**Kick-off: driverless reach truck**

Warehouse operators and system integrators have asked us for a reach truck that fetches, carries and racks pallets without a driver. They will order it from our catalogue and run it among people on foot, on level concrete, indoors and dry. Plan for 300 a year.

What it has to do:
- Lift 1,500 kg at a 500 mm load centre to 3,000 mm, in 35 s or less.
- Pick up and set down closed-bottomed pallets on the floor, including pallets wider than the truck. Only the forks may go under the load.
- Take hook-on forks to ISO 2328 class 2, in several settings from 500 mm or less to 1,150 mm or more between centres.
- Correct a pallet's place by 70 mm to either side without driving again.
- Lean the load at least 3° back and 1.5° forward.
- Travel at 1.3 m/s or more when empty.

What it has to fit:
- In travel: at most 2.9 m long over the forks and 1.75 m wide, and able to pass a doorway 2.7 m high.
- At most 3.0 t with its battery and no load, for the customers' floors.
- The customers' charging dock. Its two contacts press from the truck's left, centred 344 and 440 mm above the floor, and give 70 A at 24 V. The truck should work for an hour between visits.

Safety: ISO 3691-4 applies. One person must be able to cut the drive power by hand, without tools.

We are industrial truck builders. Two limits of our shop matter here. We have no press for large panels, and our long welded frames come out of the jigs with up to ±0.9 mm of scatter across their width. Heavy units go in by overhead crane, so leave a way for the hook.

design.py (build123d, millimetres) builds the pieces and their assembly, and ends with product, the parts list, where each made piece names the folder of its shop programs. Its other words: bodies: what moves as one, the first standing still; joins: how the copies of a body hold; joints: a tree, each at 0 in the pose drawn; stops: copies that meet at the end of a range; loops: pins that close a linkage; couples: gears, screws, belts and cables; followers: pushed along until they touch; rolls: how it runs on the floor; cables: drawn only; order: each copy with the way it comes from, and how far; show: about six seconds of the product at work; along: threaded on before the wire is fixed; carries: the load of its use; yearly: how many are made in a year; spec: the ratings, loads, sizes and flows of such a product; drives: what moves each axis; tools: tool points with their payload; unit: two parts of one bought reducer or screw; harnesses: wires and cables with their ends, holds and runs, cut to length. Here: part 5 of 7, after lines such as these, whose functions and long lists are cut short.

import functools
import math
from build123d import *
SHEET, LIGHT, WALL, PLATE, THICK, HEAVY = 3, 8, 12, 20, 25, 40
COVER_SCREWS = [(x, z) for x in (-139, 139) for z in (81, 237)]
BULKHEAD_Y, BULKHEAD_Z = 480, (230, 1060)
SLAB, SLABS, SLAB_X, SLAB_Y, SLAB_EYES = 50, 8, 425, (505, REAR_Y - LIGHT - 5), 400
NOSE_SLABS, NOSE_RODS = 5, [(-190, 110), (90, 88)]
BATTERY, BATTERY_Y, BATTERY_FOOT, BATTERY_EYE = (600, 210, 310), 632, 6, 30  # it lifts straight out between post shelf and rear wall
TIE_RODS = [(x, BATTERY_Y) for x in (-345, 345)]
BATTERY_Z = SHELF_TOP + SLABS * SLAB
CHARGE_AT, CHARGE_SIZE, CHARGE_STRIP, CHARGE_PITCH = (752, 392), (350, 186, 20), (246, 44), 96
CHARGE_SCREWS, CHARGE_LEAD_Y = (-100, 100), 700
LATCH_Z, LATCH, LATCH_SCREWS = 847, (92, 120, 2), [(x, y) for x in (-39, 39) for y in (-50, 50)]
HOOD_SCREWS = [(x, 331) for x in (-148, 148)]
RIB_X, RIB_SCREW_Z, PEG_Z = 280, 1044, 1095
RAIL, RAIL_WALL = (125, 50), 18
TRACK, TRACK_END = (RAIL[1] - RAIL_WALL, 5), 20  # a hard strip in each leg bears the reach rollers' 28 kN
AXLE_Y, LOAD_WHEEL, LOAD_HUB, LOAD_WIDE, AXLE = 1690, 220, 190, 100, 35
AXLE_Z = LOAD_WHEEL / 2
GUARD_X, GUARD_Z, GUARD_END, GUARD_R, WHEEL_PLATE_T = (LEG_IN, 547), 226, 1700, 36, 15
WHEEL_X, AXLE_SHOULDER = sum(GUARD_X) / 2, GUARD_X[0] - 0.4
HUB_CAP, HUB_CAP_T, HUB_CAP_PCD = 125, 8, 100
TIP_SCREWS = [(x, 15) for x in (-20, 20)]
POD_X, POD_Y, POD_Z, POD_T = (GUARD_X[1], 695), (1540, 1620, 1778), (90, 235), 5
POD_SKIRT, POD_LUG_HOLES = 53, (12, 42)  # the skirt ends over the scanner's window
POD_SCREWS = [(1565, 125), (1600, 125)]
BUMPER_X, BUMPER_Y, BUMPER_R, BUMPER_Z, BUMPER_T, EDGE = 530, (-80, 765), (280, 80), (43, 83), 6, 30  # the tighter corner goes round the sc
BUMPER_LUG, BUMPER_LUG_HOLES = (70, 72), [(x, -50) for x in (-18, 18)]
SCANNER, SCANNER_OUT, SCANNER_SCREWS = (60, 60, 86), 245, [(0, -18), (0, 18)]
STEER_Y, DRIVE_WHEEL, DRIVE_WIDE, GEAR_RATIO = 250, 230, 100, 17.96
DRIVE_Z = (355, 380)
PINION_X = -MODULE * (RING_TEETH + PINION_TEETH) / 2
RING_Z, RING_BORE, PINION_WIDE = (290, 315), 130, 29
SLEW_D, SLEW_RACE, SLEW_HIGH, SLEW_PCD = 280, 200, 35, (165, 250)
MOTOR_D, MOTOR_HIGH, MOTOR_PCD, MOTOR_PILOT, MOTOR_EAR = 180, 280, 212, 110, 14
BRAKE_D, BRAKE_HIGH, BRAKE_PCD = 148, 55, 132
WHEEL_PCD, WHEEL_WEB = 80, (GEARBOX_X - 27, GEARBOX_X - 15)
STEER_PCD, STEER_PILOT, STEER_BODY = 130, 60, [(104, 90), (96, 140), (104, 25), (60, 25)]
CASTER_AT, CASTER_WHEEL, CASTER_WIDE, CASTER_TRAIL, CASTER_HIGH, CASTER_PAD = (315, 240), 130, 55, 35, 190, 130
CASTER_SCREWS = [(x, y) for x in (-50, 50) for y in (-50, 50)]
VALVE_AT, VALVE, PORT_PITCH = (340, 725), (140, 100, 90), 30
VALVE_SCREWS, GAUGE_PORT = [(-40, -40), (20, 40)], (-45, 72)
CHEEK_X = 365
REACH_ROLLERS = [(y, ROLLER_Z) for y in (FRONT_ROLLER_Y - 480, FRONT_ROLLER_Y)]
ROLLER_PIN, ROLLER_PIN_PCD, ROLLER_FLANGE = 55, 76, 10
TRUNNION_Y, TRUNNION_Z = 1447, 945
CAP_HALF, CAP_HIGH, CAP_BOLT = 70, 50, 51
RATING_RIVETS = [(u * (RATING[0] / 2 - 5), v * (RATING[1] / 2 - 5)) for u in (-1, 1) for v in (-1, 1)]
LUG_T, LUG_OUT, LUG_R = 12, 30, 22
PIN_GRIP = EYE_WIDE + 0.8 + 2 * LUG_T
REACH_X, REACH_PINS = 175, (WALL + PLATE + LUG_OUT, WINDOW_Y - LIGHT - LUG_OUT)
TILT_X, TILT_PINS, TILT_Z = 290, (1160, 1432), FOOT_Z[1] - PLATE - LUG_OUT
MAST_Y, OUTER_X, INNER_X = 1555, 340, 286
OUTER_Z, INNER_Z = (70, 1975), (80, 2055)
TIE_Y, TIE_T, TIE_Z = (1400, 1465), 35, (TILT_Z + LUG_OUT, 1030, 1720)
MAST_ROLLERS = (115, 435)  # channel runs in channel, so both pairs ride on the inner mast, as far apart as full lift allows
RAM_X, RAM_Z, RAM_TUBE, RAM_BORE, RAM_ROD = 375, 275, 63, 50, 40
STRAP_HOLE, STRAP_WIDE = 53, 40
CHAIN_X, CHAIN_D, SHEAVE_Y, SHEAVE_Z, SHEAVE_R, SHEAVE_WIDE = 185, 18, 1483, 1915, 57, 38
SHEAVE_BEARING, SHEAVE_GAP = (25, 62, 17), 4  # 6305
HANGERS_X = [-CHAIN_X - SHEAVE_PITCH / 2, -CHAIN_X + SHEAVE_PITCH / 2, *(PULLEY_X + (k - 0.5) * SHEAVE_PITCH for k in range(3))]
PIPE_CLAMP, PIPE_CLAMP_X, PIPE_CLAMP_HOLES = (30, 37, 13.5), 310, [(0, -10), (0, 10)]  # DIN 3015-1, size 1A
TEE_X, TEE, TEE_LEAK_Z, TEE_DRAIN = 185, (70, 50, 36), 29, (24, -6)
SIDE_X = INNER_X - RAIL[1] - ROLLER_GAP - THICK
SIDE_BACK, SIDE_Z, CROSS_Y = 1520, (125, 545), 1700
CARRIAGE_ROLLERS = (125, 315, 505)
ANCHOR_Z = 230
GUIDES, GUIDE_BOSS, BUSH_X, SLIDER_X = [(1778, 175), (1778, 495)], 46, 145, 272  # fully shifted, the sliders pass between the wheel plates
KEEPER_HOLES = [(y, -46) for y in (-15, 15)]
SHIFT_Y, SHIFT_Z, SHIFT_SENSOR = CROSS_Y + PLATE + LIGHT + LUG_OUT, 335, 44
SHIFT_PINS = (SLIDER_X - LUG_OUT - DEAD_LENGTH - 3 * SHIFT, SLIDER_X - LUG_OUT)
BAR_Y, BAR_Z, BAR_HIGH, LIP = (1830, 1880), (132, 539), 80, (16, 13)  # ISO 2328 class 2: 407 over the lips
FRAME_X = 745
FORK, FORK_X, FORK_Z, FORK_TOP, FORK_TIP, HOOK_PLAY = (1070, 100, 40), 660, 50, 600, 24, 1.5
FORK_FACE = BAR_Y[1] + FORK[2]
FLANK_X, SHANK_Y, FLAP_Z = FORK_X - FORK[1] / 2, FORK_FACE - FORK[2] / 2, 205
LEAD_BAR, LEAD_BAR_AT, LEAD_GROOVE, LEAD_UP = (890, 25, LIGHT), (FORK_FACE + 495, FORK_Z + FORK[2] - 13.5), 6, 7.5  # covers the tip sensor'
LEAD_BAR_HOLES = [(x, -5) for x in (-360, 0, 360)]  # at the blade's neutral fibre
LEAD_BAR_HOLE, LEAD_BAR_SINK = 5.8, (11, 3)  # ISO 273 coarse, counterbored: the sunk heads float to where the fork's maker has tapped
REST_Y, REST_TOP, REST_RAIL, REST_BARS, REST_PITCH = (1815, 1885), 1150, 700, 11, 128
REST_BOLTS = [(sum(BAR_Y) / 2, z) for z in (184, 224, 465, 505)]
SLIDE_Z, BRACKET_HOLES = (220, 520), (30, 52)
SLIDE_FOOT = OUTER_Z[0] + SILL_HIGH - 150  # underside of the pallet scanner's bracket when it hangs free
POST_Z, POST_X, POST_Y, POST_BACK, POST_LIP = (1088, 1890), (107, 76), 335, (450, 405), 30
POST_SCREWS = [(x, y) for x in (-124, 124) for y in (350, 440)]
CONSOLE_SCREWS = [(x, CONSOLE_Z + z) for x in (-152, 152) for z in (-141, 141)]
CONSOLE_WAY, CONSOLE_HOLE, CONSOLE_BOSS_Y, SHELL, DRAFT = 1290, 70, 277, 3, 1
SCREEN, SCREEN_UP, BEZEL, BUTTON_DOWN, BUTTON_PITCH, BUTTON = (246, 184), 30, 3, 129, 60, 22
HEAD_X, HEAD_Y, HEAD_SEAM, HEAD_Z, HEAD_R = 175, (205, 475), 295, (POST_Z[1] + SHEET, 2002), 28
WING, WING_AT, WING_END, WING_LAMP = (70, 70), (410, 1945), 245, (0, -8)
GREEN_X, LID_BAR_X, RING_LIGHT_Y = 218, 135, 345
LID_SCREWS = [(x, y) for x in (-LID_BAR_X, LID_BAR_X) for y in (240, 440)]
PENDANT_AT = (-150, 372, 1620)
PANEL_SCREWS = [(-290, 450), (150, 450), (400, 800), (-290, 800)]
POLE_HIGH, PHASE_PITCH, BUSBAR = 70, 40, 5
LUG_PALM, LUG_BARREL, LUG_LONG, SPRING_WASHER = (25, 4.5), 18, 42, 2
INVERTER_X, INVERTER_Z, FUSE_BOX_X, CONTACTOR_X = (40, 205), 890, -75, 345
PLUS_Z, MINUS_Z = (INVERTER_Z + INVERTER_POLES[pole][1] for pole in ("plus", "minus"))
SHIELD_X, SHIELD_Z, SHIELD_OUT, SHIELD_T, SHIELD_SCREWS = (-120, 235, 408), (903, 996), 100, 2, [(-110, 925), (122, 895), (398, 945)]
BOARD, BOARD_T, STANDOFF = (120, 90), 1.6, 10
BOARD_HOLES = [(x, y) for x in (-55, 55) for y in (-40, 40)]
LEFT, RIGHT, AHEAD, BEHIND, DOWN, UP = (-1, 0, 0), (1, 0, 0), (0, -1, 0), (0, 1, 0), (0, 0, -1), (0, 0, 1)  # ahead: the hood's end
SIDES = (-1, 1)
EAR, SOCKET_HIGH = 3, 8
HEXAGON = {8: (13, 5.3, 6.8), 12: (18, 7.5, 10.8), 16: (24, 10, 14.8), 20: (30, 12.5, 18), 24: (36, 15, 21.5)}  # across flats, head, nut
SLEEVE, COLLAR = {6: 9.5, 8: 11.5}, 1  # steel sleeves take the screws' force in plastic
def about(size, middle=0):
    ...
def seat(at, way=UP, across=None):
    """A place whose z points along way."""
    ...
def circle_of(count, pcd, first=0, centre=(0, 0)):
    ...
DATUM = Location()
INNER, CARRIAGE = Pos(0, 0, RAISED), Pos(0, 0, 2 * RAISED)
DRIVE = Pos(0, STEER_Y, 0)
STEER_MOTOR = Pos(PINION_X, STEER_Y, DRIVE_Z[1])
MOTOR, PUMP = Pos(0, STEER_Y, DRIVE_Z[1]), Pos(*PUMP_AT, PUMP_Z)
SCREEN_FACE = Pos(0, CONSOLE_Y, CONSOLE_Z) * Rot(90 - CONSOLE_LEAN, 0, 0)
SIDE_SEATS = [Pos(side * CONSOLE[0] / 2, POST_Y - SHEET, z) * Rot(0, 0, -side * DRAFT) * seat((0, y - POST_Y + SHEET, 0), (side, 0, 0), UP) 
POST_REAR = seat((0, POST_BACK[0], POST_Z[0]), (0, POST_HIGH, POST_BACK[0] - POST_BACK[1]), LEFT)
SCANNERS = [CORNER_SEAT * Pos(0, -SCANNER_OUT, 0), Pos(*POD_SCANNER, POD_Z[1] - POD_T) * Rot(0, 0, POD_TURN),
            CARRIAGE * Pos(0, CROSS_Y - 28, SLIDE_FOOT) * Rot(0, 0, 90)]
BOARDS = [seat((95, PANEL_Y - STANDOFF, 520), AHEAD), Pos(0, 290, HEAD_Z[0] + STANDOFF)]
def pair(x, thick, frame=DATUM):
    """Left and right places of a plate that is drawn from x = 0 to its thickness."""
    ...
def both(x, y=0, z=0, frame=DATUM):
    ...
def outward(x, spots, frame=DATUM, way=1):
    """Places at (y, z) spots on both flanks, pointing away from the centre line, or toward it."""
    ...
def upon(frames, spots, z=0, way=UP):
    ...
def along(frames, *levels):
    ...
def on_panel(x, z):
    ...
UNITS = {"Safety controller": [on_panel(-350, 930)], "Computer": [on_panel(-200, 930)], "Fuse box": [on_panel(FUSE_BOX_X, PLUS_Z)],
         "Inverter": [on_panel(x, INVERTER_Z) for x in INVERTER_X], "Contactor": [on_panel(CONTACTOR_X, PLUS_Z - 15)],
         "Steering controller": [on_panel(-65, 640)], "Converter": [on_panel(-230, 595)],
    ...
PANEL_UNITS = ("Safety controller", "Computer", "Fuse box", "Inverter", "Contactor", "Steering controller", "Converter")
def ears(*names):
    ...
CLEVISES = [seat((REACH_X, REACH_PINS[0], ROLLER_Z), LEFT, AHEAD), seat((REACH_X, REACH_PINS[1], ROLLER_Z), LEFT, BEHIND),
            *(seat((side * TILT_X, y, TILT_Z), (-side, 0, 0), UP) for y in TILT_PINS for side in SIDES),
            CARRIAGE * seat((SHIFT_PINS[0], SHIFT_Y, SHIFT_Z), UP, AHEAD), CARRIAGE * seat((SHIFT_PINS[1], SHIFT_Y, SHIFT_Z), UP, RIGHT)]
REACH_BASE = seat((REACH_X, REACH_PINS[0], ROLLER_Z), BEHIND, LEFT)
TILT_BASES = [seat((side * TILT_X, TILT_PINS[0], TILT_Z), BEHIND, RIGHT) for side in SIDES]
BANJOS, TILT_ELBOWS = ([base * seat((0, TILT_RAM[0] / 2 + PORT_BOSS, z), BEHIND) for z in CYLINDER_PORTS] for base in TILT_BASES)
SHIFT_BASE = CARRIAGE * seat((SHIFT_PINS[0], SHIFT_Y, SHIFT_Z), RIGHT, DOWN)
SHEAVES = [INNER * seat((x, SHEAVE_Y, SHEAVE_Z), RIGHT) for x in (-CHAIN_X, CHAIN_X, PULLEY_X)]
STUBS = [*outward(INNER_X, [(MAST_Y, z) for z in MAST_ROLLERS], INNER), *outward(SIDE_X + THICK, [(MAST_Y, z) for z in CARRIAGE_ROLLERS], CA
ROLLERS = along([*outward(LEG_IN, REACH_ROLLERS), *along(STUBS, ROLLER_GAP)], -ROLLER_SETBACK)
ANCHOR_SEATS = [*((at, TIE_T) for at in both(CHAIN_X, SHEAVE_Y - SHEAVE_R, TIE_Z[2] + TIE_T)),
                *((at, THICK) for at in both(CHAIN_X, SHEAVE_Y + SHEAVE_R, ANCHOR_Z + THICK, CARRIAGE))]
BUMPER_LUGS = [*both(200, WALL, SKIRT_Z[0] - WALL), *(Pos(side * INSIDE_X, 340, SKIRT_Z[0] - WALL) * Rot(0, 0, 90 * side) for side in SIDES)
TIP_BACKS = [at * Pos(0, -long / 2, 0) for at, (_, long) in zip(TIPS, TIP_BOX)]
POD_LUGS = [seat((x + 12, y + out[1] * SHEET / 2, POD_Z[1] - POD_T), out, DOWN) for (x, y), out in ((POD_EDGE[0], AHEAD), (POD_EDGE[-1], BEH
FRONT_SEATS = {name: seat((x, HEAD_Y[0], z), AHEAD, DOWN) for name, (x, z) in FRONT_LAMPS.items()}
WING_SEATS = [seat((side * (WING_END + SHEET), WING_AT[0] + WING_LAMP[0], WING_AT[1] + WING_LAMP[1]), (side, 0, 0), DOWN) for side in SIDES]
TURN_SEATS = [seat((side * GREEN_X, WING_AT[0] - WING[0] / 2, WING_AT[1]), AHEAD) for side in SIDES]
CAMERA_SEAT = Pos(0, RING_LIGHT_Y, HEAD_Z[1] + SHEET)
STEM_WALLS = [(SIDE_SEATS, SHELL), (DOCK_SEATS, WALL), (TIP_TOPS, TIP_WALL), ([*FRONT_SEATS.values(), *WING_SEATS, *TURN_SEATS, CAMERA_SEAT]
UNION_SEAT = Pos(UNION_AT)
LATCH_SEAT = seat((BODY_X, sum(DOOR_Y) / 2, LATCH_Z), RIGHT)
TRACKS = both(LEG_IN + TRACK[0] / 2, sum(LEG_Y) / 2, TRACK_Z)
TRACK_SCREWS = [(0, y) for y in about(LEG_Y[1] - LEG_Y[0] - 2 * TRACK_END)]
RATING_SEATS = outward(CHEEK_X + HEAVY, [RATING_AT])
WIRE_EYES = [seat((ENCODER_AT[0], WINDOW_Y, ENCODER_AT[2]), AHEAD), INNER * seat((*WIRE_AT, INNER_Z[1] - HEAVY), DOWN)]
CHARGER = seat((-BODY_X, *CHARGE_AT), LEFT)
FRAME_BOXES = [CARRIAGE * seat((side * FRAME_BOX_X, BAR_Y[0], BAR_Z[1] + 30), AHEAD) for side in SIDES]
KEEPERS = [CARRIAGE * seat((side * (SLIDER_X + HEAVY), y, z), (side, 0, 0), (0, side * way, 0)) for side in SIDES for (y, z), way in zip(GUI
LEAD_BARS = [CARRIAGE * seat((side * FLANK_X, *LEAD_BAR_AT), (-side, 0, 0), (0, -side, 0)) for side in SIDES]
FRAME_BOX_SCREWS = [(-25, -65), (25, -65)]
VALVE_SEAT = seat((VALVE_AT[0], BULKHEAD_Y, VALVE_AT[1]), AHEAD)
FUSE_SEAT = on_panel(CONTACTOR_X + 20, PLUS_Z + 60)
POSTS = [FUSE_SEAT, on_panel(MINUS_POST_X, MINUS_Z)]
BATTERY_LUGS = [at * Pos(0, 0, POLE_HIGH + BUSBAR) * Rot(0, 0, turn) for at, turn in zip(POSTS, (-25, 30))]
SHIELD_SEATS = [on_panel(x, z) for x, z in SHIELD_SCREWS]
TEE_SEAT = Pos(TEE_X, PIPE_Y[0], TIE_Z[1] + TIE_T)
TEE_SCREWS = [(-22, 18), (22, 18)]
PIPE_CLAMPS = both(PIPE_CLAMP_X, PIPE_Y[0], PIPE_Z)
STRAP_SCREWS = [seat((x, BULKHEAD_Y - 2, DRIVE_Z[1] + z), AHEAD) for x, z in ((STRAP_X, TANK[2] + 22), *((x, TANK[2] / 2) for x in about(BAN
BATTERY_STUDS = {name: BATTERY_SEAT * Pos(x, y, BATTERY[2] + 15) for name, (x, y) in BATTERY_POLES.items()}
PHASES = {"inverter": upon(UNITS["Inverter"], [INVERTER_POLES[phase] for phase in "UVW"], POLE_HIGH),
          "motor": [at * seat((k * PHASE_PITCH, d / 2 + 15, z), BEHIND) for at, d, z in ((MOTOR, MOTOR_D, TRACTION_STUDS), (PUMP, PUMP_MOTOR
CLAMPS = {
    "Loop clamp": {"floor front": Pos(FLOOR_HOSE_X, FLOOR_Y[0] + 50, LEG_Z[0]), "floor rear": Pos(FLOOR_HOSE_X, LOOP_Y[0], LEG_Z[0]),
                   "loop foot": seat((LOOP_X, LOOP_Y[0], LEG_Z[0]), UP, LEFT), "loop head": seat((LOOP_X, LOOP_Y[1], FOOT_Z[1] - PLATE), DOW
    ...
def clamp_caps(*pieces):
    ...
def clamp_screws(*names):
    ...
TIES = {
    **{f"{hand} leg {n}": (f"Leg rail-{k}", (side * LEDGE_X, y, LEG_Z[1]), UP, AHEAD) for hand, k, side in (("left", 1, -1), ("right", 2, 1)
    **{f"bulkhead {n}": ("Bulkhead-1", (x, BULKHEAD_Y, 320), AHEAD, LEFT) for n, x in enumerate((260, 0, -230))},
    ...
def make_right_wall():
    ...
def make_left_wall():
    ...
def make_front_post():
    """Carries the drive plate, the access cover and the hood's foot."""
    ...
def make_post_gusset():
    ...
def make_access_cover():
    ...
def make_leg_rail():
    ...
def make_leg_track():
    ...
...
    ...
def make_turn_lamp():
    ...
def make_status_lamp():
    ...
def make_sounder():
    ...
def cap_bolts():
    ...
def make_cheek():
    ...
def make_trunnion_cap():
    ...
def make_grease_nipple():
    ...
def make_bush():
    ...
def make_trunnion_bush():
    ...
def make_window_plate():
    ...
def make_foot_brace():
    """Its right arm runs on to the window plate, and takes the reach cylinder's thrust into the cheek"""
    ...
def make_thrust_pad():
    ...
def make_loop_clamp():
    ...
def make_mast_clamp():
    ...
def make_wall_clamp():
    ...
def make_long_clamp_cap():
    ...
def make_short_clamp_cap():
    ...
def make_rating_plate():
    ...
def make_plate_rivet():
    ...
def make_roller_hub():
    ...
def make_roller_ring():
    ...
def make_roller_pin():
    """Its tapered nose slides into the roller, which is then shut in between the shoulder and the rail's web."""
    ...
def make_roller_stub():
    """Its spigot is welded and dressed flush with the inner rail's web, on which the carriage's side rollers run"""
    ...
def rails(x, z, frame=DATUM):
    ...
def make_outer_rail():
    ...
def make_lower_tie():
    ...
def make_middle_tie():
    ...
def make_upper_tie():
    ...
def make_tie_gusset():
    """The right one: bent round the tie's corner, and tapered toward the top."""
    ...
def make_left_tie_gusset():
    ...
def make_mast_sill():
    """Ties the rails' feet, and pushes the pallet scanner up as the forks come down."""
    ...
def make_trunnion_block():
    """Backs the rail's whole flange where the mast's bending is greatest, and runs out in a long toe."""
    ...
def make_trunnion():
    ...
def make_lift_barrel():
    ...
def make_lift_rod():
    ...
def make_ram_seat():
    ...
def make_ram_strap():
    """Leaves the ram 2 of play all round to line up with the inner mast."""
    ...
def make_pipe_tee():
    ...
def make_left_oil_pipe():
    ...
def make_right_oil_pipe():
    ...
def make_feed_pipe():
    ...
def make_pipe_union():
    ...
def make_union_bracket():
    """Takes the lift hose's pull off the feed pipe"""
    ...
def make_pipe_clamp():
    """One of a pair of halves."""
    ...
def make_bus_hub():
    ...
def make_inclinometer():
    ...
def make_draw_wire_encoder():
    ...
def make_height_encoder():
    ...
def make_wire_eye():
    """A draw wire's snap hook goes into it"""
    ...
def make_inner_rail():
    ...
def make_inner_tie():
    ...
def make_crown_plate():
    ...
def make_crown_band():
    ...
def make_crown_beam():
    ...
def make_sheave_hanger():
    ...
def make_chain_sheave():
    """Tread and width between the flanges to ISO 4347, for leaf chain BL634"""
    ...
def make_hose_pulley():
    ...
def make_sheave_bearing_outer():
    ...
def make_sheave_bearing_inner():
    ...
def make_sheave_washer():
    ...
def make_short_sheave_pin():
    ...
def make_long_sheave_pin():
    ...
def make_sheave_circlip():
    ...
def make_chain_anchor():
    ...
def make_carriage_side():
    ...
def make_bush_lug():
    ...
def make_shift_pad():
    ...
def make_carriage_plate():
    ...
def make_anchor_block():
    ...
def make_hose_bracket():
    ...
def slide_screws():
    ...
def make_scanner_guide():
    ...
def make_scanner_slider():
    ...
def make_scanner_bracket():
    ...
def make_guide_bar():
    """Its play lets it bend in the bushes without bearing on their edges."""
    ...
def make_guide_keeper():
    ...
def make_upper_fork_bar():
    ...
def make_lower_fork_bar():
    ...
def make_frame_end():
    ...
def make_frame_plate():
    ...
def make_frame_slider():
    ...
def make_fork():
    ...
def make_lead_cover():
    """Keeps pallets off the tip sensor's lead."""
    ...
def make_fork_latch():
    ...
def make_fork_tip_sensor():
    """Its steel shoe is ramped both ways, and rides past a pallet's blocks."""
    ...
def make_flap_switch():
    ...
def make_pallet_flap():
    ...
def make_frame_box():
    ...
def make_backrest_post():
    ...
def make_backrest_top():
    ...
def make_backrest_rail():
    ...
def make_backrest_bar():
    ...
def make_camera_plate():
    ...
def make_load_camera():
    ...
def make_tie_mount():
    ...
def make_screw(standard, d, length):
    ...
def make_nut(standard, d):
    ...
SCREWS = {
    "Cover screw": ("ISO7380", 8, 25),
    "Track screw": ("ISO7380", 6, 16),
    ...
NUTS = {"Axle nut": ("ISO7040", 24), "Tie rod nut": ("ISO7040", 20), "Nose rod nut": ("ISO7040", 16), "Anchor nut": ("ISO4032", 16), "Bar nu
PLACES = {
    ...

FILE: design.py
    "Reach rod": along([REACH_BASE], REACH_PINS[1] - REACH_PINS[0]),
    "Tilt barrel": TILT_BASES,
    "Tilt rod": along(TILT_BASES, TILT_PINS[1] - TILT_PINS[0]),
    "Tilt banjo": BANJOS,
    "Tilt elbow": TILT_ELBOWS,
    "Shift barrel": [SHIFT_BASE],
    "Shift rod": along([SHIFT_BASE], SHIFT_PINS[1] - SHIFT_PINS[0]),
    "Clevis lug": along(CLEVISES, -PIN_GRIP / 2, PIN_GRIP / 2 - LUG_T),
    "Cylinder pin": upon(CLEVISES, [(0, 0)], PIN_GRIP / 2, DOWN),
    "Pin circlip": [*upon(CLEVISES, [(0, 0)], -PIN_GRIP / 2 - 0.25, DOWN), seat((PINION_X, STEER_Y, RING_Z[0] - 2.05), DOWN)],
    "Panel": [DATUM],
    "Safety controller": UNITS["Safety controller"],
    "Computer": UNITS["Computer"],
    "Fuse box": UNITS["Fuse box"],
    "Inverter": UNITS["Inverter"],
    "Contactor": UNITS["Contactor"],
    "Fuse post": POSTS,
    "Main fuse": [FUSE_SEAT * Pos(0, 0, POLE_HIGH) * Rot(0, 0, -90)],
    "Plus bar": along([on_panel(0, PLUS_Z)], POLE_HIGH),
    "Minus bar": along([on_panel(0, MINUS_Z)], POLE_HIGH),
    "Battery lug": BATTERY_LUGS,
    "Spring washer": along(BATTERY_LUGS, LUG_PALM[1]),
    "Bar shield": [DATUM],
    "Shield pillar": SHIELD_SEATS,
    "Steering controller": UNITS["Steering controller"],
    "Converter": UNITS["Converter"],
    "Output board": BOARDS,
    "Standoff": upon(BOARDS, BOARD_HOLES),
    "Post shelf": [DATUM],
    "Post foot": [DATUM],
    "Post": [DATUM],
    "Post nut": upon([POST_REAR], post_cover_screws(), -SHEET, DOWN),
    "Post cover": [POST_REAR],
    "Console": [DATUM],
    "Console insert": [seat((x, CONSOLE_BOSS_Y, z), BEHIND) for x, z in CONSOLE_SCREWS],
    "Console pillar": [seat((x, CONSOLE_BOSS_Y, z), BEHIND) for x, z in CONSOLE_SCREWS],
    "Console back": [DATUM],
    "Post grommet": [seat((0, POST_Y - SHEET, CONSOLE_WAY), AHEAD)],
    "Touch screen": [SCREEN_FACE * Pos(0, SCREEN_UP, BEZEL - SHELL)],
    "Button row": along([SCREEN_FACE], -SHELL),
    "Pendant socket": SIDE_SEATS[:1],
    "Socket cap": SIDE_SEATS[:1],
    "Key switch": SIDE_SEATS[1:2],
    "Aerial": SIDE_SEATS[2:],
    "Panel nut": [at for seats, wall in STEM_WALLS for at in upon(seats, [(0, 0)], -wall, DOWN)],
    "Pendant holder": [Pos(*PENDANT_AT)],
    "Pendant": [Pos(*PENDANT_AT)],
    "Pendant boot": [Pos(*PENDANT_AT)],
    "Pendant keys": [pendant_face()],
    "Pendant stop": [pendant_face() * Pos(17, -15, 1.5)],
    "Head floor": [DATUM],
    "Head front": [DATUM],
    "Head back": [DATUM],
    "Head wing": [seat((side * (HEAD_X + WING_END) / 2, *WING_AT), (side, 0, 0)) for side in SIDES],
    "Wing end": [seat((side * (WING_END + SHEET / 2), *WING_AT), RIGHT) for side in SIDES],
    "Lid bar": both(LID_BAR_X),
    "Head lid": [DATUM],
    "Navigation camera": [CAMERA_SEAT],
    "Line projector": [FRONT_SEATS["blue"], *WING_SEATS],
    "Turn lamp": TURN_SEATS,
    "Status lamp": [FRONT_SEATS["white"]],
    "Sounder": [FRONT_SEATS["sounder"]],
    "Cheek": pair(CHEEK_X, HEAVY),
    "Trunnion cap": pair(CHEEK_X, HEAVY),
    "Grease nipple": both(CHEEK_X + HEAVY / 2, TRUNNION_Y, TRUNNION_Z + CAP_HIGH),
    "Bush": outward(BUSH_X, GUIDES, CARRIAGE),
    "Trunnion bush": outward(CHEEK_X, [(TRUNNION_Y, TRUNNION_Z)]),
    "Window plate": [DATUM],
    "Foot brace": [DATUM],
    "Thrust pad": [DATUM],
    "Loop clamp": list(CLAMPS["Loop clamp"].values()),
    "Mast clamp": list(CLAMPS["Mast clamp"].values()),
    "Wall clamp": list(CLAMPS["Wall clamp"].values()),
    "Long clamp cap": clamp_caps("Loop clamp"),
    "Short clamp cap": clamp_caps("Mast clamp", "Wall clamp"),
    "Rating plate": RATING_SEATS,
    "Plate rivet": upon(RATING_SEATS, RATING_RIVETS, 1),
    "Roller hub": ROLLERS,
    "Roller ring": ROLLERS,
    "Roller pin": outward(CHEEK_X, REACH_ROLLERS),
    "Roller stub": STUBS,
    "Outer rail": rails(OUTER_X, OUTER_Z[0]),
    "Lower tie": [Pos(0, 0, TIE_Z[0])],
    "Middle tie": [Pos(0, 0, TIE_Z[1])],
    "Upper tie": [Pos(0, 0, TIE_Z[2])],
    "Tie gusset": [DATUM],
    "Left tie gusset": [DATUM],
    "Mast sill": [DATUM],
    "Trunnion block": pair(OUTER_X - RAIL[1], RAIL[1]),
    "Trunnion": outward(OUTER_X, [(TRUNNION_Y, TRUNNION_Z)]),
    "Lift barrel": both(RAM_X, MAST_Y, RAM_Z),
    "Lift rod": both(RAM_X, MAST_Y, INNER_Z[1], INNER),
    "Ram seat": [Pos(side * RAM_X, MAST_Y, RAM_Z) * Rot(0, 0, 90 - 90 * side) for side in SIDES],
    "Ram strap": rails(OUTER_X, TIE_Z[2] + TIE_T / 2),
    "Pipe tee": [TEE_SEAT],
    "Left oil pipe": [DATUM],
    "Right oil pipe": [DATUM],
    "Feed pipe": [DATUM],
    "Pipe union": [UNION_SEAT],
    "Union bracket": [UNION_SEAT],
    "Pipe clamp": upon(PIPE_CLAMPS, [(0, 0)], 0, DOWN) + PIPE_CLAMPS,
    "Bus hub": UNITS["Bus hub"],
    "Inclinometer": UNITS["Inclinometer"],
    "Draw wire encoder": UNITS["Draw wire encoder"],
    "Height encoder": UNITS["Height encoder"],
    "Wire eye": WIRE_EYES,
    "Inner rail": rails(INNER_X, INNER_Z[0], INNER),
    "Inner tie": [INNER],
    "Crown plate": [INNER],
    "Crown band": [INNER],
    "Crown beam": [INNER],
    "Sheave hanger": [INNER * Pos(x, SHEAVE_Y, SHEAVE_Z) for x in HANGERS_X],
    "Chain sheave": SHEAVES[:2],
    "Hose pulley": SHEAVES[2:],
    "Sheave bearing outer": along(SHEAVES, -SHEAVE_WIDE / 2, SHEAVE_GAP / 2),
    "Sheave bearing inner": along(SHEAVES, -SHEAVE_WIDE / 2, SHEAVE_GAP / 2),
    "Sheave washer": along(SHEAVES, -SHEAVE_WIDE / 2 - SHEAVE_GAP, -SHEAVE_GAP / 2, SHEAVE_WIDE / 2),
    "Short sheave pin": [INNER * seat((HANGERS_X[0], SHEAVE_Y, SHEAVE_Z), RIGHT)],
    "Long sheave pin": [INNER * seat((HANGERS_X[2], SHEAVE_Y, SHEAVE_Z), RIGHT)],
    "Sheave circlip": [INNER * seat((HANGERS_X[k] + way * (WALL / 2 + 0.25), SHEAVE_Y, SHEAVE_Z), (way, 0, 0)) for k, way in ((0, -1), (1, 1), (2, -1), (4, 1))],
    "Chain anchor": [at * Pos(0, 0, 25) for at, _ in ANCHOR_SEATS],
    "Carriage side": pair(SIDE_X, THICK, CARRIAGE),
    "Bush lug": outward(BUSH_X, GUIDES, CARRIAGE),
    "Shift pad": [CARRIAGE * seat((SHIFT_PINS[0], CROSS_Y + PLATE, SHIFT_Z), BEHIND)],
    "Carriage plate": [CARRIAGE],
    "Anchor block": [CARRIAGE * Pos(side * CHAIN_X, SHEAVE_Y + SHEAVE_R, ANCHOR_Z) for side in SIDES],
    "Hose bracket": [CARRIAGE],
    "Scanner guide": [CARRIAGE],
    "Scanner slider": [CARRIAGE],
    "Scanner bracket": [CARRIAGE],
    "Guide bar": [CARRIAGE * seat((0, y, z), RIGHT) for y, z in GUIDES],
    "Guide keeper": KEEPERS,
    "Upper fork bar": [CARRIAGE * seat((0, BAR_Y[1], BAR_Z[1]), RIGHT)],
    "Lower fork bar": [CARRIAGE * seat((0, BAR_Y[1], BAR_Z[0]), LEFT)],
    "Frame end": pair(FRAME_X, PLATE, CARRIAGE),
    "Frame plate": [CARRIAGE],
    "Frame slider": pair(SLIDER_X, HEAVY, CARRIAGE),
    "Fork": both(FORK_X, BAR_Y[1], 0, CARRIAGE),
    "Lead cover": LEAD_BARS,
    "Fork latch": both(FORK_X, BAR_Y[1] - LIP[0] / 2, FORK_TOP, CARRIAGE),
    "Fork tip sensor": UNITS["Fork tip sensor"],
    "Flap switch": UNITS["Flap switch"],
    "Pallet flap": both(FLANK_X - 30, FORK_FACE - 2, FLAP_Z, CARRIAGE),
    "Frame box": FRAME_BOXES,
    "Backrest post": pair(FRAME_X + PLATE, WALL, CARRIAGE),
    "Backrest top": [CARRIAGE * seat((0, sum(REST_Y) / 2, REST_TOP - 19), RIGHT)],
    "Backrest rail": [CARRIAGE * seat((0, sum(REST_Y) / 2, REST_RAIL), RIGHT)],
    "Backrest bar": [CARRIAGE * Pos((k - REST_BARS // 2) * REST_PITCH, REST_Y[0] + 30, REST_RAIL + WALL / 2) for k in range(REST_BARS)],
    "Camera plate": UNITS["Load camera"],
    "Load camera": UNITS["Load camera"],
    "Tie mount": [seat(*tie[1:]) for tie in TIES.values()],
    "Cover screw": [seat((x, 0, z), AHEAD) for x, z in COVER_SCREWS],
    "Track screw": upon(TRACKS, TRACK_SCREWS, TRACK[1]),
    "Hood screw": [seat((x, WALL - LIGHT - COLLAR, z), AHEAD) for x, z in HOOD_SCREWS],
    "Deck screw": [seat((side * (RIB_X + PLATE / 2), BULKHEAD_Y - PLATE - COLLAR, RIB_SCREW_Z), AHEAD) for side in SIDES],
    "Bumper screw": upon(BUMPER_LUGS, BUMPER_LUG_HOLES, WALL + BUMPER_T),
    "Hub cap screw": upon(outward(GUARD_X[1], [(AXLE_Y, AXLE_Z)]), circle_of(3, HUB_CAP_PCD), HUB_CAP_T),
    "Tip screw": [at * seat((x, 0, z), AHEAD) for at in TIP_BACKS for x, z in TIP_SCREWS],
    "Tip lug screw": tip_lug_screws(),
    "Pod screw": [seat((POD_X[0] + POD_T, y, z), RIGHT) for y, z in POD_SCREWS],
    "Skirt screw": upon(POD_LUGS, lug_spots(POD_LUG_HOLES)),
    "Visor screw": upon(SCANNERS[:1], SCANNER_SCREWS, LIGHT),
    "Scanner screw": [*upon(SCANNERS[1:2], SCANNER_SCREWS, POD_T), *upon(SCANNERS[2:], SCANNER_SCREWS, SHEET)],
    "Charge screw": upon([CHARGER], [(x, 0) for x in CHARGE_SCREWS], CHARGE_SIZE[2] - 6),
    "Latch screw": upon([LATCH_SEAT], LATCH_SCREWS, LATCH[2]),
    "Caster screw": upon(both(*CASTER_AT), CASTER_SCREWS, CASTER_HIGH - 10, DOWN),
    "Wheel bolt": upon([DRIVE * seat((0, 0, DRIVE_WHEEL / 2), RIGHT)], circle_of(5, WHEEL_PCD), WHEEL_WEB[0], DOWN),
    "Ring screw": upon([DRIVE], circle_of(8, SLEW_PCD[0]), RING_Z[1] + SLEW_HIGH - 11),
    "Slewing screw": upon([MOTOR], circle_of(8, SLEW_PCD[1], 22.5)),
    "Motor screw": upon([MOTOR], circle_of(4, MOTOR_PCD, 45), MOTOR_EAR),
    "Brake screw": upon([MOTOR], circle_of(3, BRAKE_PCD, 30), MOTOR_HIGH + BRAKE_HIGH),
    "Encoder screw": upon([MOTOR], circle_of(2, 70), MOTOR_HIGH + BRAKE_HIGH + 3),
    "Steering screw": upon([STEER_MOTOR], circle_of(3, STEER_PCD, 60), 10),
    "Pump screw": upon([PUMP], pump_screws(), MOTOR_EAR),
    "Tank screw": STRAP_SCREWS,
    "Valve screw": upon([VALVE_SEAT], VALVE_SCREWS, VALVE[2]),
    "Panel screw": [on_panel(x, z) for x, z in PANEL_SCREWS],
    "Unit screw": ears(*PANEL_UNITS),
    "Shield screw": along(SHIELD_SEATS, SHIELD_OUT + SHIELD_T),
    "Board screw": upon(BOARDS, BOARD_HOLES, BOARD_T),
    "Post screw": upon([DATUM], POST_SCREWS, POST_Z[0]),
    "Post cover screw": upon([POST_REAR], post_cover_screws(), 2),
    "Console screw": [seat((x, POST_Y, z), BEHIND) for x, z in CONSOLE_SCREWS],
    "Lid screw": upon([DATUM], LID_SCREWS, HEAD_Z[1] + SHEET),
    "Roller pin screw": upon(outward(CHEEK_X, REACH_ROLLERS), circle_of(3, ROLLER_PIN_PCD), -ROLLER_FLANGE, DOWN),
    "Cap bolt": upon(pair(CHEEK_X, HEAVY), cap_bolts(), TRUNNION_Z + CAP_HIGH),
    "Ram bolt": upon(both(RAM_X, MAST_Y), [(0, 0)], RAM_Z - THICK, DOWN),
    "Strap screw": outward(OUTER_X + SHEET, [(y, TIE_Z[2] + TIE_T / 2) for y in about(2 * STRAP_HOLE, MAST_Y)]),
    "Rod screw": both(RAM_X, MAST_Y, INNER_Z[1] + PLATE, INNER),
    "Tee screw": upon([TEE_SEAT], TEE_SCREWS, TEE[2]),
    "Clamp screw": clamp_screws(*CLAMPS["Loop clamp"], *CLAMPS["Mast clamp"]),
    "Wall clamp screw": clamp_screws("rear wall"),
    "Pipe clamp screw": upon(PIPE_CLAMPS, PIPE_CLAMP_HOLES, PIPE_CLAMP[2]),
    "Reach sensor screw": ears("Draw wire encoder"),
    "Mast sensor screw": ears("Bus hub")[:2] + ears("Inclinometer", "Height encoder"),
    "Carriage screw": ears("Bus hub")[2:] + [CARRIAGE * seat((x, CROSS_Y - EAR, z), AHEAD) for x, z in slide_screws()],
    "Bracket screw": [CARRIAGE * seat((0, CROSS_Y - 6 + SHEET, SLIDE_FOOT + z), BEHIND) for z in BRACKET_HOLES],
    "Keeper screw": upon(KEEPERS, KEEPER_HOLES, LIGHT),
    "Lead cover screw": upon(LEAD_BARS, LEAD_BAR_HOLES, LEAD_BAR[2] - LEAD_BAR_SINK[1]),
    "Frame sensor screw": ears("Fork tip sensor", "Flap switch", "Load camera") + upon(FRAME_BOXES, FRAME_BOX_SCREWS, EAR),
    "Backrest bolt": outward(FRAME_X + PLATE + WALL, REST_BOLTS, CARRIAGE),
    "Axle nut": outward(AXLE_SHOULDER - 4, [(AXLE_Y, AXLE_Z)], way=-1),
    "Tie rod nut": upon([DATUM], TIE_RODS, BATTERY_Z + BATTERY_FOOT),
    "Nose rod nut": upon([DATUM], NOSE_RODS, DRIVE_Z[1] + NOSE_SLABS * SLAB),
    "Anchor nut": [*(at for at, _ in ANCHOR_SEATS), *(at * seat((0, 0, -thick - lock), DOWN) for lock in (0, HEXAGON[16][2]) for at, thick in ANCHOR_SEATS)],
    "Bar nut": [*along([*(on_panel(x, PLUS_Z) for x in (FUSE_BOX_X, *INVERTER_X, *about(40, CONTACTOR_X))), *(on_panel(x, MINUS_Z) for x in (FUSE_BOX_X, *INVERTER_X))], POLE_HIGH + BUSBAR),
                *along(BATTERY_LUGS, LUG_PALM[1] + SPRING_WASHER)],
    "Lug nut": [*PHASES["inverter"], *PHASES["motor"], *BATTERY_STUDS.values()],
}


def placed(name, piece):
    return [place * piece for place in PLACES[name]]


if __name__ == "__main__":
    assembly = Compound(children=[
        *placed("Right wall", make_right_wall()),  # Right wall
        *placed("Left wall", make_left_wall()),  # Left wall
        *placed("Front post", make_front_post()),  # Front post
        *placed("Post gusset", make_post_gusset()),  # Post gusset
        *placed("Access cover", make_access_cover()),  # Access cover
        *placed("Leg rail", make_leg_rail()),  # Leg rail
        *placed("Leg track", make_leg_track()),  # Leg track
        *placed("Leg side", make_leg_side()),  # Leg side
        *placed("Leg top", make_leg_top()),  # Leg top
        *placed("Leg sole", make_leg_sole()),  # Leg sole
        *placed("Floor plate", make_floor_plate()),  # Floor plate
        *placed("Encoder stand", make_encoder_stand()),  # Encoder stand
        *placed("Bulkhead", make_bulkhead()),  # Bulkhead
        *placed("Battery shelf", make_battery_shelf()),  # Battery shelf
        *placed("Rear wall", make_rear_wall()),  # Rear wall
        *placed("Wall elbow", make_wall_elbow()),  # Wall elbow
        *placed("Elbow nut", make_elbow_nut()),  # Elbow nut
        *placed("Wall grommet", make_wall_grommet()),  # Wall grommet
        *placed("Drive plate", make_drive_plate()),  # Drive plate
        *placed("Pump stand", make_pump_stand()),  # Pump stand
        *placed("Caster post", make_caster_post()),  # Caster post
        *placed("Caster pad", make_caster_pad()),  # Caster pad
        *placed("Wheel guard", make_wheel_guard()),  # Wheel guard
        *placed("Wheel plate", make_wheel_plate()),  # Wheel plate
        *placed("Wheel web", make_wheel_web()),  # Wheel web
        *placed("Bollard", make_bollard()),  # Bollard
        *placed("Counterweight slab", make_counterweight_slab()),  # Counterweight slab
        *placed("Tie rod", make_tie_rod()),  # Tie rod
        *placed("Nose slab", make_nose_slab()),  # Nose slab
        *placed("Nose rod", make_nose_rod()),  # Nose rod
        *placed("Buffer", make_buffer()),  # Buffer
        *placed("Rear buffer", make_rear_buffer()),  # Rear buffer
        *placed("Load wheel hub", make_load_wheel_hub()),  # Load wheel hub
        *placed("Load tyre", make_load_tyre()),  # Load tyre
        *placed("Wheel bearing outer", make_wheel_bearing_outer()),  # Wheel bearing outer
        *placed("Wheel bearing inner", make_wheel_bearing_inner()),  # Wheel bearing inner
        *placed("Wheel spacer", make_wheel_spacer()),  # Wheel spacer
        *placed("Wheel washer", make_wheel_washer()),  # Wheel washer
        *placed("Wheel axle", make_wheel_axle()),  # Wheel axle
        *placed("Axle washer", make_axle_washer()),  # Axle washer
        *placed("Hub cap", make_hub_cap()),  # Hub cap
        *placed("Tip foot", make_tip_foot()),  # Tip foot
        *placed("Left tip box", make_left_tip_box()),  # Left tip box
        *placed("Right tip box", make_right_tip_box()),  # Right tip box
        *placed("Left tip lid", make_left_tip_lid()),  # Left tip lid
        *placed("Right tip lid", make_right_tip_lid()),  # Right tip lid
        *placed("Tip lug", make_tip_lug()),  # Tip lug
        *placed("Tip stay", make_tip_stay()),  # Tip stay
        *placed("Tip grommet", make_tip_grommet()),  # Tip grommet
        *placed("Overhead sensor", make_overhead_sensor()),  # Overhead sensor
        *placed("Pod bracket", make_pod_bracket()),  # Pod bracket
        *placed("Pod lug", make_pod_lug()),  # Pod lug
        *placed("Pod skirt", make_pod_skirt()),  # Pod skirt
        *placed("Scanner", make_scanner()),  # Scanner
        *placed("Visor", make_visor()),  # Visor
        *placed("Recess liner", make_recess_liner()),  # Recess liner
        *placed("Liner grommet", make_liner_grommet()),  # Liner grommet
        *placed("Bumper lug", make_bumper_lug()),  # Bumper lug
        *placed("Bumper rest", make_bumper_rest()),  # Bumper rest
        *placed("Bumper shelf", make_bumper_shelf()),  # Bumper shelf
        *placed("Bumper rail", make_bumper_rail()),  # Bumper rail
        *placed("Safety edge", make_safety_edge()),  # Safety edge
        *placed("Hood", make_hood()),  # Hood
        *placed("Deck", make_deck()),  # Deck
        *placed("Hood pad", make_hood_pad()),  # Hood pad
        *placed("Hood sleeve", make_hood_sleeve()),  # Hood sleeve
        *placed("Deck sleeve", make_deck_sleeve()),  # Deck sleeve
        *placed("Deck rib", make_deck_rib()),  # Deck rib

        *placed("Hood block", make_hood_block()),  # Hood block
        *placed("Hood peg", make_hood_peg()),  # Hood peg
        *placed("Stop button", make_stop_button()),  # Stop button
        *placed("Stop mushroom", make_stop_mushroom()),  # Stop mushroom
        *placed("Stop nut", make_stop_nut()),  # Stop nut
        *placed("Battery", make_battery()),  # Battery
        *placed("Battery plug", make_battery_plug()),  # Battery plug
        *placed("Charge plate", make_charge_plate()),  # Charge plate
        *placed("Charge strip", make_charge_strip()),  # Charge strip
        *placed("Dock sensor", make_dock_sensor()),  # Dock sensor
        *placed("Battery door", make_battery_door()),  # Battery door
        *placed("Door stop", make_door_stop()),  # Door stop
        *placed("Door hook", make_door_hook()),  # Door hook
        *placed("Door latch", make_door_latch()),  # Door latch
        *placed("Ring gear", make_ring_gear()),  # Ring gear
        *placed("Steering pinion", make_steering_pinion()),  # Steering pinion
        *placed("Key", make_key()),  # Key
        *placed("Slewing inner ring", make_slewing_inner_ring()),  # Slewing inner ring
        *placed("Slewing outer ring", make_slewing_outer_ring()),  # Slewing outer ring
        *placed("Slewing dowel", make_slewing_dowel()),  # Slewing dowel
        *placed("Gearbox case", make_gearbox_case()),  # Gearbox case
        *placed("Gearbox output", make_gearbox_output()),  # Gearbox output
        *placed("Gearbox shaft", make_gearbox_shaft()),  # Gearbox shaft
        *placed("Gearbox input", make_gearbox_input()),  # Gearbox input
        *placed("Drive wheel", make_drive_wheel()),  # Drive wheel
        *placed("Traction motor", make_traction_motor()),  # Traction motor
        *placed("Traction rotor", make_traction_rotor()),  # Traction rotor
        *placed("Brake", make_brake()),  # Brake
        *placed("Brake disc", make_brake_disc()),  # Brake disc
        *placed("Motor encoder", make_motor_encoder()),  # Motor encoder
        *placed("Steering motor", make_steering_motor()),  # Steering motor
        *placed("Steering shaft", make_steering_shaft()),  # Steering shaft
        *placed("Caster plate", make_caster_plate()),  # Caster plate
        *placed("Caster fork", make_caster_fork()),  # Caster fork
        *placed("Caster wheel", make_caster_wheel()),  # Caster wheel
        *placed("Pump motor", make_pump_motor()),  # Pump motor
        *placed("Gear pump", make_gear_pump()),  # Gear pump
        *placed("Suction elbow", make_suction_elbow()),  # Suction elbow
        *placed("Oil tank", make_oil_tank()),  # Oil tank
        *placed("Filler breather", make_filler_breather()),  # Filler breather
        *placed("Tank filter", make_tank_filter()),  # Tank filter
        *placed("Suction strainer", make_suction_strainer()),  # Suction strainer
        *placed("Tank strap", make_tank_strap()),  # Tank strap
        *placed("Tank band", make_tank_band()),  # Tank band
        *placed("Valve block", make_valve_block()),  # Valve block
        *placed("Pressure sensor", make_pressure_sensor()),  # Pressure sensor
        *placed("Reach barrel", make_reach_barrel()),  # Reach barrel
        *placed("Reach rod", make_reach_rod()),  # Reach rod
        *placed("Tilt barrel", make_tilt_barrel()),  # Tilt barrel
        *placed("Tilt rod", make_tilt_rod()),  # Tilt rod
        *placed("Tilt banjo", make_tilt_banjo()),  # Tilt banjo
        *placed("Tilt elbow", make_tilt_elbow()),  # Tilt elbow
        *placed("Shift barrel", make_shift_barrel()),  # Shift barrel
        *placed("Shift rod", make_shift_rod()),  # Shift rod
        *placed("Clevis lug", make_clevis_lug()),  # Clevis lug
        *placed("Cylinder pin", make_cylinder_pin()),  # Cylinder pin
        *placed("Pin circlip", make_pin_circlip()),  # Pin circlip
        *placed("Panel", make_panel()),  # Panel
        *placed("Safety controller", make_safety_controller()),  # Safety controller
        *placed("Computer", make_computer()),  # Computer
        *placed("Fuse box", make_fuse_box()),  # Fuse box
        *placed("Inverter", make_inverter()),  # Inverter
        *placed("Contactor", make_contactor()),  # Contactor
        *placed("Fuse post", make_fuse_post()),  # Fuse post
        *placed("Main fuse", make_main_fuse()),  # Main fuse
        *placed("Plus bar", make_plus_bar()),  # Plus bar
        *placed("Minus bar", make_minus_bar()),  # Minus bar
        *placed("Battery lug", make_battery_lug()),  # Battery lug
        *placed("Spring washer", make_spring_washer()),  # Spring washer
        *placed("Bar shield", make_bar_shield()),  # Bar shield
        *placed("Shield pillar", make_shield_pillar()),  # Shield pillar
        *placed("Steering controller", make_steering_controller()),  # Steering controller
        *placed("Converter", make_converter()),  # Converter
        *placed("Output board", make_output_board()),  # Output board
        *placed("Standoff", make_standoff()),  # Standoff
        *placed("Post shelf", make_post_shelf()),  # Post shelf
        *placed("Post foot", make_post_foot()),  # Post foot
        *placed("Post", make_post()),  # Post
        *placed("Post nut", make_post_nut()),  # Post nut
        *placed("Post cover", make_post_cover()),  # Post cover
        *placed("Console", make_console()),  # Console
        *placed("Console insert", make_console_insert()),  # Console insert
        *placed("Console pillar", make_console_pillar()),  # Console pillar
        *placed("Console back", make_console_back()),  # Console back
        *placed("Post grommet", make_post_grommet()),  # Post grommet
        *placed("Touch screen", make_touch_screen()),  # Touch screen
        *placed("Button row", make_button_row()),  # Button row
        *placed("Pendant socket", make_pendant_socket()),  # Pendant socket
        *placed("Socket cap", make_socket_cap()),  # Socket cap
        *placed("Key switch", make_key_switch()),  # Key switch
        *placed("Aerial", make_aerial()),  # Aerial
        *placed("Panel nut", make_panel_nut()),  # Panel nut
        *placed("Pendant holder", make_pendant_holder()),  # Pendant holder
        *placed("Pendant", make_pendant()),  # Pendant
        *placed("Pendant boot", make_pendant_boot()),  # Pendant boot
        *placed("Pendant keys", make_pendant_keys()),  # Pendant keys
        *placed("Pendant stop", make_pendant_stop()),  # Pendant stop
        *placed("Head floor", make_head_floor()),  # Head floor
        *placed("Head front", make_head_front()),  # Head front
        *placed("Head back", make_head_back()),  # Head back
        *placed("Head wing", make_head_wing()),  # Head wing
        *placed("Wing end", make_wing_end()),  # Wing end
        *placed("Lid bar", make_lid_bar()),  # Lid bar
        *placed("Head lid", make_head_lid()),  # Head lid
        *placed("Navigation camera", make_navigation_camera()),  # Navigation camera
        *placed("Line projector", make_line_projector()),  # Line projector
        *placed("Turn lamp", make_turn_lamp()),  # Turn lamp
        *placed("Status lamp", make_status_lamp()),  # Status lamp
        *placed("Sounder", make_sounder()),  # Sounder
        *placed("Cheek", make_cheek()),  # Cheek
        *placed("Trunnion cap", make_trunnion_cap()),  # Trunnion cap
        *placed("Grease nipple", make_grease_nipple()),  # Grease nipple
        *placed("Bush", make_bush()),  # Bush
        *placed("Trunnion bush", make_trunnion_bush()),  # Trunnion bush
        *placed("Window plate", make_window_plate()),  # Window plate
        *placed("Foot brace", make_foot_brace()),  # Foot brace
        *placed("Thrust pad", make_thrust_pad()),  # Thrust pad
        *placed("Loop clamp", make_loop_clamp()),  # Loop clamp
        *placed("Mast clamp", make_mast_clamp()),  # Mast clamp
        *placed("Wall clamp", make_wall_clamp()),  # Wall clamp
        *placed("Long clamp cap", make_long_clamp_cap()),  # Long clamp cap
        *placed("Short clamp cap", make_short_clamp_cap()),  # Short clamp cap
        *placed("Rating plate", make_rating_plate()),  # Rating plate
        *placed("Plate rivet", make_plate_rivet()),  # Plate rivet
        *placed("Roller hub", make_roller_hub()),  # Roller hub
        *placed("Roller ring", make_roller_ring()),  # Roller ring
        *placed("Roller pin", make_roller_pin()),  # Roller pin
        *placed("Roller stub", make_roller_stub()),  # Roller stub
        *placed("Outer rail", make_outer_rail()),  # Outer rail
        *placed("Lower tie", make_lower_tie()),  # Lower tie
        *placed("Middle tie", make_middle_tie()),  # Middle tie
        *placed("Upper tie", make_upper_tie()),  # Upper tie
        *placed("Tie gusset", make_tie_gusset()),  # Tie gusset
        *placed("Left tie gusset", make_left_tie_gusset()),  # Left tie gusset
        *placed("Mast sill", make_mast_sill()),  # Mast sill
        *placed("Trunnion block", make_trunnion_block()),  # Trunnion block
        *placed("Trunnion", make_trunnion()),  # Trunnion
        *placed("Lift barrel", make_lift_barrel()),  # Lift barrel
        *placed("Lift rod", make_lift_rod()),  # Lift rod
        *placed("Ram seat", make_ram_seat()),  # Ram seat
        *placed("Ram strap", make_ram_strap()),  # Ram strap
        *placed("Pipe tee", make_pipe_tee()),  # Pipe tee
        *placed("Left oil pipe", make_left_oil_pipe()),  # Left oil pipe
        *placed("Right oil pipe", make_right_oil_pipe()),  # Right oil pipe
        *placed("Feed pipe", make_feed_pipe()),  # Feed pipe
        *placed("Pipe union", make_pipe_union()),  # Pipe union
        *placed("Union bracket", make_union_bracket()),  # Union bracket
        *placed("Pipe clamp", make_pipe_clamp()),  # Pipe clamp
        *placed("Bus hub", make_bus_hub()),  # Bus hub
        *placed("Inclinometer", make_inclinometer()),  # Inclinometer
        *placed("Draw wire encoder", make_draw_wire_encoder()),  # Draw wire encoder
        *placed("Height encoder", make_height_encoder()),  # Height encoder
        *placed("Wire eye", make_wire_eye()),  # Wire eye
        *placed("Inner rail", make_inner_rail()),  # Inner rail
        *placed("Inner tie", make_inner_tie()),  # Inner tie
        *placed("Crown plate", make_crown_plate()),  # Crown plate
        *placed("Crown band", make_crown_band()),  # Crown band
        *placed("Crown beam", make_crown_beam()),  # Crown beam
        *placed("Sheave hanger", make_sheave_hanger()),  # Sheave hanger
        *placed("Chain sheave", make_chain_sheave()),  # Chain sheave
        *placed("Hose pulley", make_hose_pulley()),  # Hose pulley
        *placed("Sheave bearing outer", make_sheave_bearing_outer()),  # Sheave bearing outer
        *placed("Sheave bearing inner", make_sheave_bearing_inner()),  # Sheave bearing inner
        *placed("Sheave washer", make_sheave_washer()),  # Sheave washer
        *placed("Short sheave pin", make_short_sheave_pin()),  # Short sheave pin
        *placed("Long sheave pin", make_long_sheave_pin()),  # Long sheave pin
        *placed("Sheave circlip", make_sheave_circlip()),  # Sheave circlip
        *placed("Chain anchor", make_chain_anchor()),  # Chain anchor
        *placed("Carriage side", make_carriage_side()),  # Carriage side
        *placed("Bush lug", make_bush_lug()),  # Bush lug
        *placed("Shift pad", make_shift_pad()),  # Shift pad
        *placed("Carriage plate", make_carriage_plate()),  # Carriage plate
        *placed("Anchor block", make_anchor_block()),  # Anchor block
        *placed("Hose bracket", make_hose_bracket()),  # Hose bracket
        *placed("Scanner guide", make_scanner_guide()),  # Scanner guide
        *placed("Scanner slider", make_scanner_slider()),  # Scanner slider
        *placed("Scanner bracket", make_scanner_bracket()),  # Scanner bracket
        *placed("Guide bar", make_guide_bar()),  # Guide bar
        *placed("Guide keeper", make_guide_keeper()),  # Guide keeper
        *placed("Upper fork bar", make_upper_fork_bar()),  # Upper fork bar
        *placed("Lower fork bar", make_lower_fork_bar()),  # Lower fork bar
        *placed("Frame end", make_frame_end()),  # Frame end
        *placed("Frame plate", make_frame_plate()),  # Frame plate
        *placed("Frame slider", make_frame_slider()),  # Frame slider
        *placed("Fork", make_fork()),  # Fork
        *placed("Lead cover", make_lead_cover()),  # Lead cover
        *placed("Fork latch", make_fork_latch()),  # Fork latch
        *placed("Fork tip sensor", make_fork_tip_sensor()),  # Fork tip sensor
        *placed("Flap switch", make_flap_switch()),  # Flap switch
        *placed("Pallet flap", make_pallet_flap()),  # Pallet flap
        *placed("Frame box", make_frame_box()),  # Frame box
        *placed("Backrest post", make_backrest_post()),  # Backrest post
        *placed("Backrest top", make_backrest_top()),  # Backrest top
        *placed("Backrest rail", make_backrest_rail()),  # Backrest rail
        *placed("Backrest bar", make_backrest_bar()),  # Backrest bar
        *placed("Camera plate", make_camera_plate()),  # Camera plate
        *placed("Load camera", make_load_camera()),  # Load camera
        *placed("Tie mount", make_tie_mount()),  # Tie mount
        *placed("Cover screw", make_screw(*SCREWS["Cover screw"])),  # Cover screw
        *placed("Track screw", make_screw(*SCREWS["Track screw"])),  # Track screw
        *placed("Hood screw", make_screw(*SCREWS["Hood screw"])),  # Hood screw
        *placed("Deck screw", make_screw(*SCREWS["Deck screw"])),  # Deck screw
        *placed("Bumper screw", make_screw(*SCREWS["Bumper screw"])),  # Bumper screw
        *placed("Hub cap screw", make_screw(*SCREWS["Hub cap screw"])),  # Hub cap screw
        *placed("Tip screw", make_screw(*SCREWS["Tip screw"])),  # Tip screw
        *placed("Tip lug screw", make_screw(*SCREWS["Tip lug screw"])),  # Tip lug screw
        *placed("Pod screw", make_screw(*SCREWS["Pod screw"])),  # Pod screw
        *placed("Skirt screw", make_screw(*SCREWS["Skirt screw"])),  # Skirt screw
        *placed("Visor screw", make_screw(*SCREWS["Visor screw"])),  # Visor screw
        *placed("Scanner screw", make_screw(*SCREWS["Scanner screw"])),  # Scanner screw
        *placed("Charge screw", make_screw(*SCREWS["Charge screw"])),  # Charge screw
        *placed("Latch screw", make_screw(*SCREWS["Latch screw"])),  # Latch screw
        *placed("Caster screw", make_screw(*SCREWS["Caster screw"])),  # Caster screw
        *placed("Wheel bolt", make_screw(*SCREWS["Wheel bolt"])),  # Wheel bolt
        *placed("Ring screw", make_screw(*SCREWS["Ring screw"])),  # Ring screw
        *placed("Slewing screw", make_screw(*SCREWS["Slewing screw"])),  # Slewing screw
        *placed("Motor screw", make_screw(*SCREWS["Motor screw"])),  # Motor screw
        *placed("Brake screw", make_screw(*SCREWS["Brake screw"])),  # Brake screw
        *placed("Encoder screw", make_screw(*SCREWS["Encoder screw"])),  # Encoder screw
        *placed("Steering screw", make_screw(*SCREWS["Steering screw"])),  # Steering screw
        *placed("Pump screw", make_screw(*SCREWS["Pump screw"])),  # Pump screw
        *placed("Tank screw", make_screw(*SCREWS["Tank screw"])),  # Tank screw
        *placed("Valve screw", make_screw(*SCREWS["Valve screw"])),  # Valve screw
        *placed("Panel screw", make_screw(*SCREWS["Panel screw"])),  # Panel screw
        *placed("Unit screw", make_screw(*SCREWS["Unit screw"])),  # Unit screw
        *placed("Shield screw", make_screw(*SCREWS["Shield screw"])),  # Shield screw
        *placed("Board screw", make_screw(*SCREWS["Board screw"])),  # Board screw
        *placed("Post screw", make_screw(*SCREWS["Post screw"])),  # Post screw
        *placed("Post cover screw", make_screw(*SCREWS["Post cover screw"])),  # Post cover screw
        *placed("Console screw", make_screw(*SCREWS["Console screw"])),  # Console screw
        *placed("Lid screw", make_screw(*SCREWS["Lid screw"])),  # Lid screw
        *placed("Roller pin screw", make_screw(*SCREWS["Roller pin screw"])),  # Roller pin screw
        *placed("Cap bolt", make_screw(*SCREWS["Cap bolt"])),  # Cap bolt
        *placed("Ram bolt", make_screw(*SCREWS["Ram bolt"])),  # Ram bolt
        *placed("Strap screw", make_screw(*SCREWS["Strap screw"])),  # Strap screw
        *placed("Rod screw", make_screw(*SCREWS["Rod screw"])),  # Rod screw
        *placed("Tee screw", make_screw(*SCREWS["Tee screw"])),  # Tee screw
        *placed("Clamp screw", make_screw(*SCREWS["Clamp screw"])),  # Clamp screw
        *placed("Wall clamp screw", make_screw(*SCREWS["Wall clamp screw"])),  # Wall clamp screw
        *placed("Pipe clamp screw", make_screw(*SCREWS["Pipe clamp screw"])),  # Pipe clamp screw
        *placed("Reach sensor screw", make_screw(*SCREWS["Reach sensor screw"])),  # Reach sensor screw
        *placed("Mast sensor screw", make_screw(*SCREWS["Mast sensor screw"])),  # Mast sensor screw
        *placed("Carriage screw", make_screw(*SCREWS["Carriage screw"])),  # Carriage screw
        *placed("Bracket screw", make_screw(*SCREWS["Bracket screw"])),  # Bracket screw
        *placed("Keeper screw", make_screw(*SCREWS["Keeper screw"])),  # Keeper screw
        *placed("Lead cover screw", make_screw(*SCREWS["Lead cover screw"])),  # Lead cover screw
        *placed("Frame sensor screw", make_screw(*SCREWS["Frame sensor screw"])),  # Frame sensor screw
        *placed("Backrest bolt", make_screw(*SCREWS["Backrest bolt"])),  # Backrest bolt
        *placed("Axle nut", make_nut(*NUTS["Axle nut"])),  # Axle nut
        *placed("Tie rod nut", make_nut(*NUTS["Tie rod nut"])),  # Tie rod nut
        *placed("Nose rod nut", make_nut(*NUTS["Nose rod nut"])),  # Nose rod nut
        *placed("Anchor nut", make_nut(*NUTS["Anchor nut"])),  # Anchor nut
        *placed("Bar nut", make_nut(*NUTS["Bar nut"])),  # Bar nut
        *placed("Lug nut", make_nut(*NUTS["Lug nut"])),  # Lug nut
    ])


# ---------------------------------------------------------------- what moves, and what is joined

def copies(*names):
    """ "Cheek" is every cheek, "Cheek-1" the first, and "Roller hub-3:6" the third to the sixth."""
    found = []
    for name in names:
        piece, _, numbers = name.partition("-")
        first, _, last = (numbers or f"1:{len(PLACES[piece])}").partition(":")
        found += [f"{piece}-{k}" for k in range(int(first), int(last or first) + 1)]
    return found


def spot(place, x=0, y=0, z=0):
    return [round(value, 2) for value in (place * Pos(x, y, z)).position]


def heading(place, way=UP):
    return [round(value, 4) for value in (place * Pos(way)).position - place.position]


def joint(kind, name, on, moves, at, axis, span=None, **more):
    return {"name": name, "type": kind, "on": on, "moves": moves, "at": at, "axis": axis, **({"range": span} if span else {}), **more}


def wheel_joint(name, on, at):
    return joint("hinge", name, on, name, at, RIGHT)


HANDS = {"left": 1, "right": 2}
SHEAVE_NAMES = ("left sheave", "right sheave", "hose pulley")
ROLLER_CARRIERS = 4 * ["reach carriage"] + 2 * len(MAST_ROLLERS) * ["inner mast"] + 2 * len(CARRIAGE_ROLLERS) * ["fork carriage"]

BODIES = {
    "chassis": copies("Floor plate"),
    "drive unit": copies("Gearbox case", "Ring gear", "Slewing inner ring", "Ring screw"),
    "drive wheel": copies("Drive wheel", "Gearbox output", "Wheel bolt"),
    "bevel shaft": copies("Gearbox shaft"),
    "traction rotor": copies("Traction rotor", "Gearbox input", "Key-2", "Brake disc"),
    "steering pinion": copies("Steering shaft", "Steering pinion", "Key-1", "Pin circlip-9"),
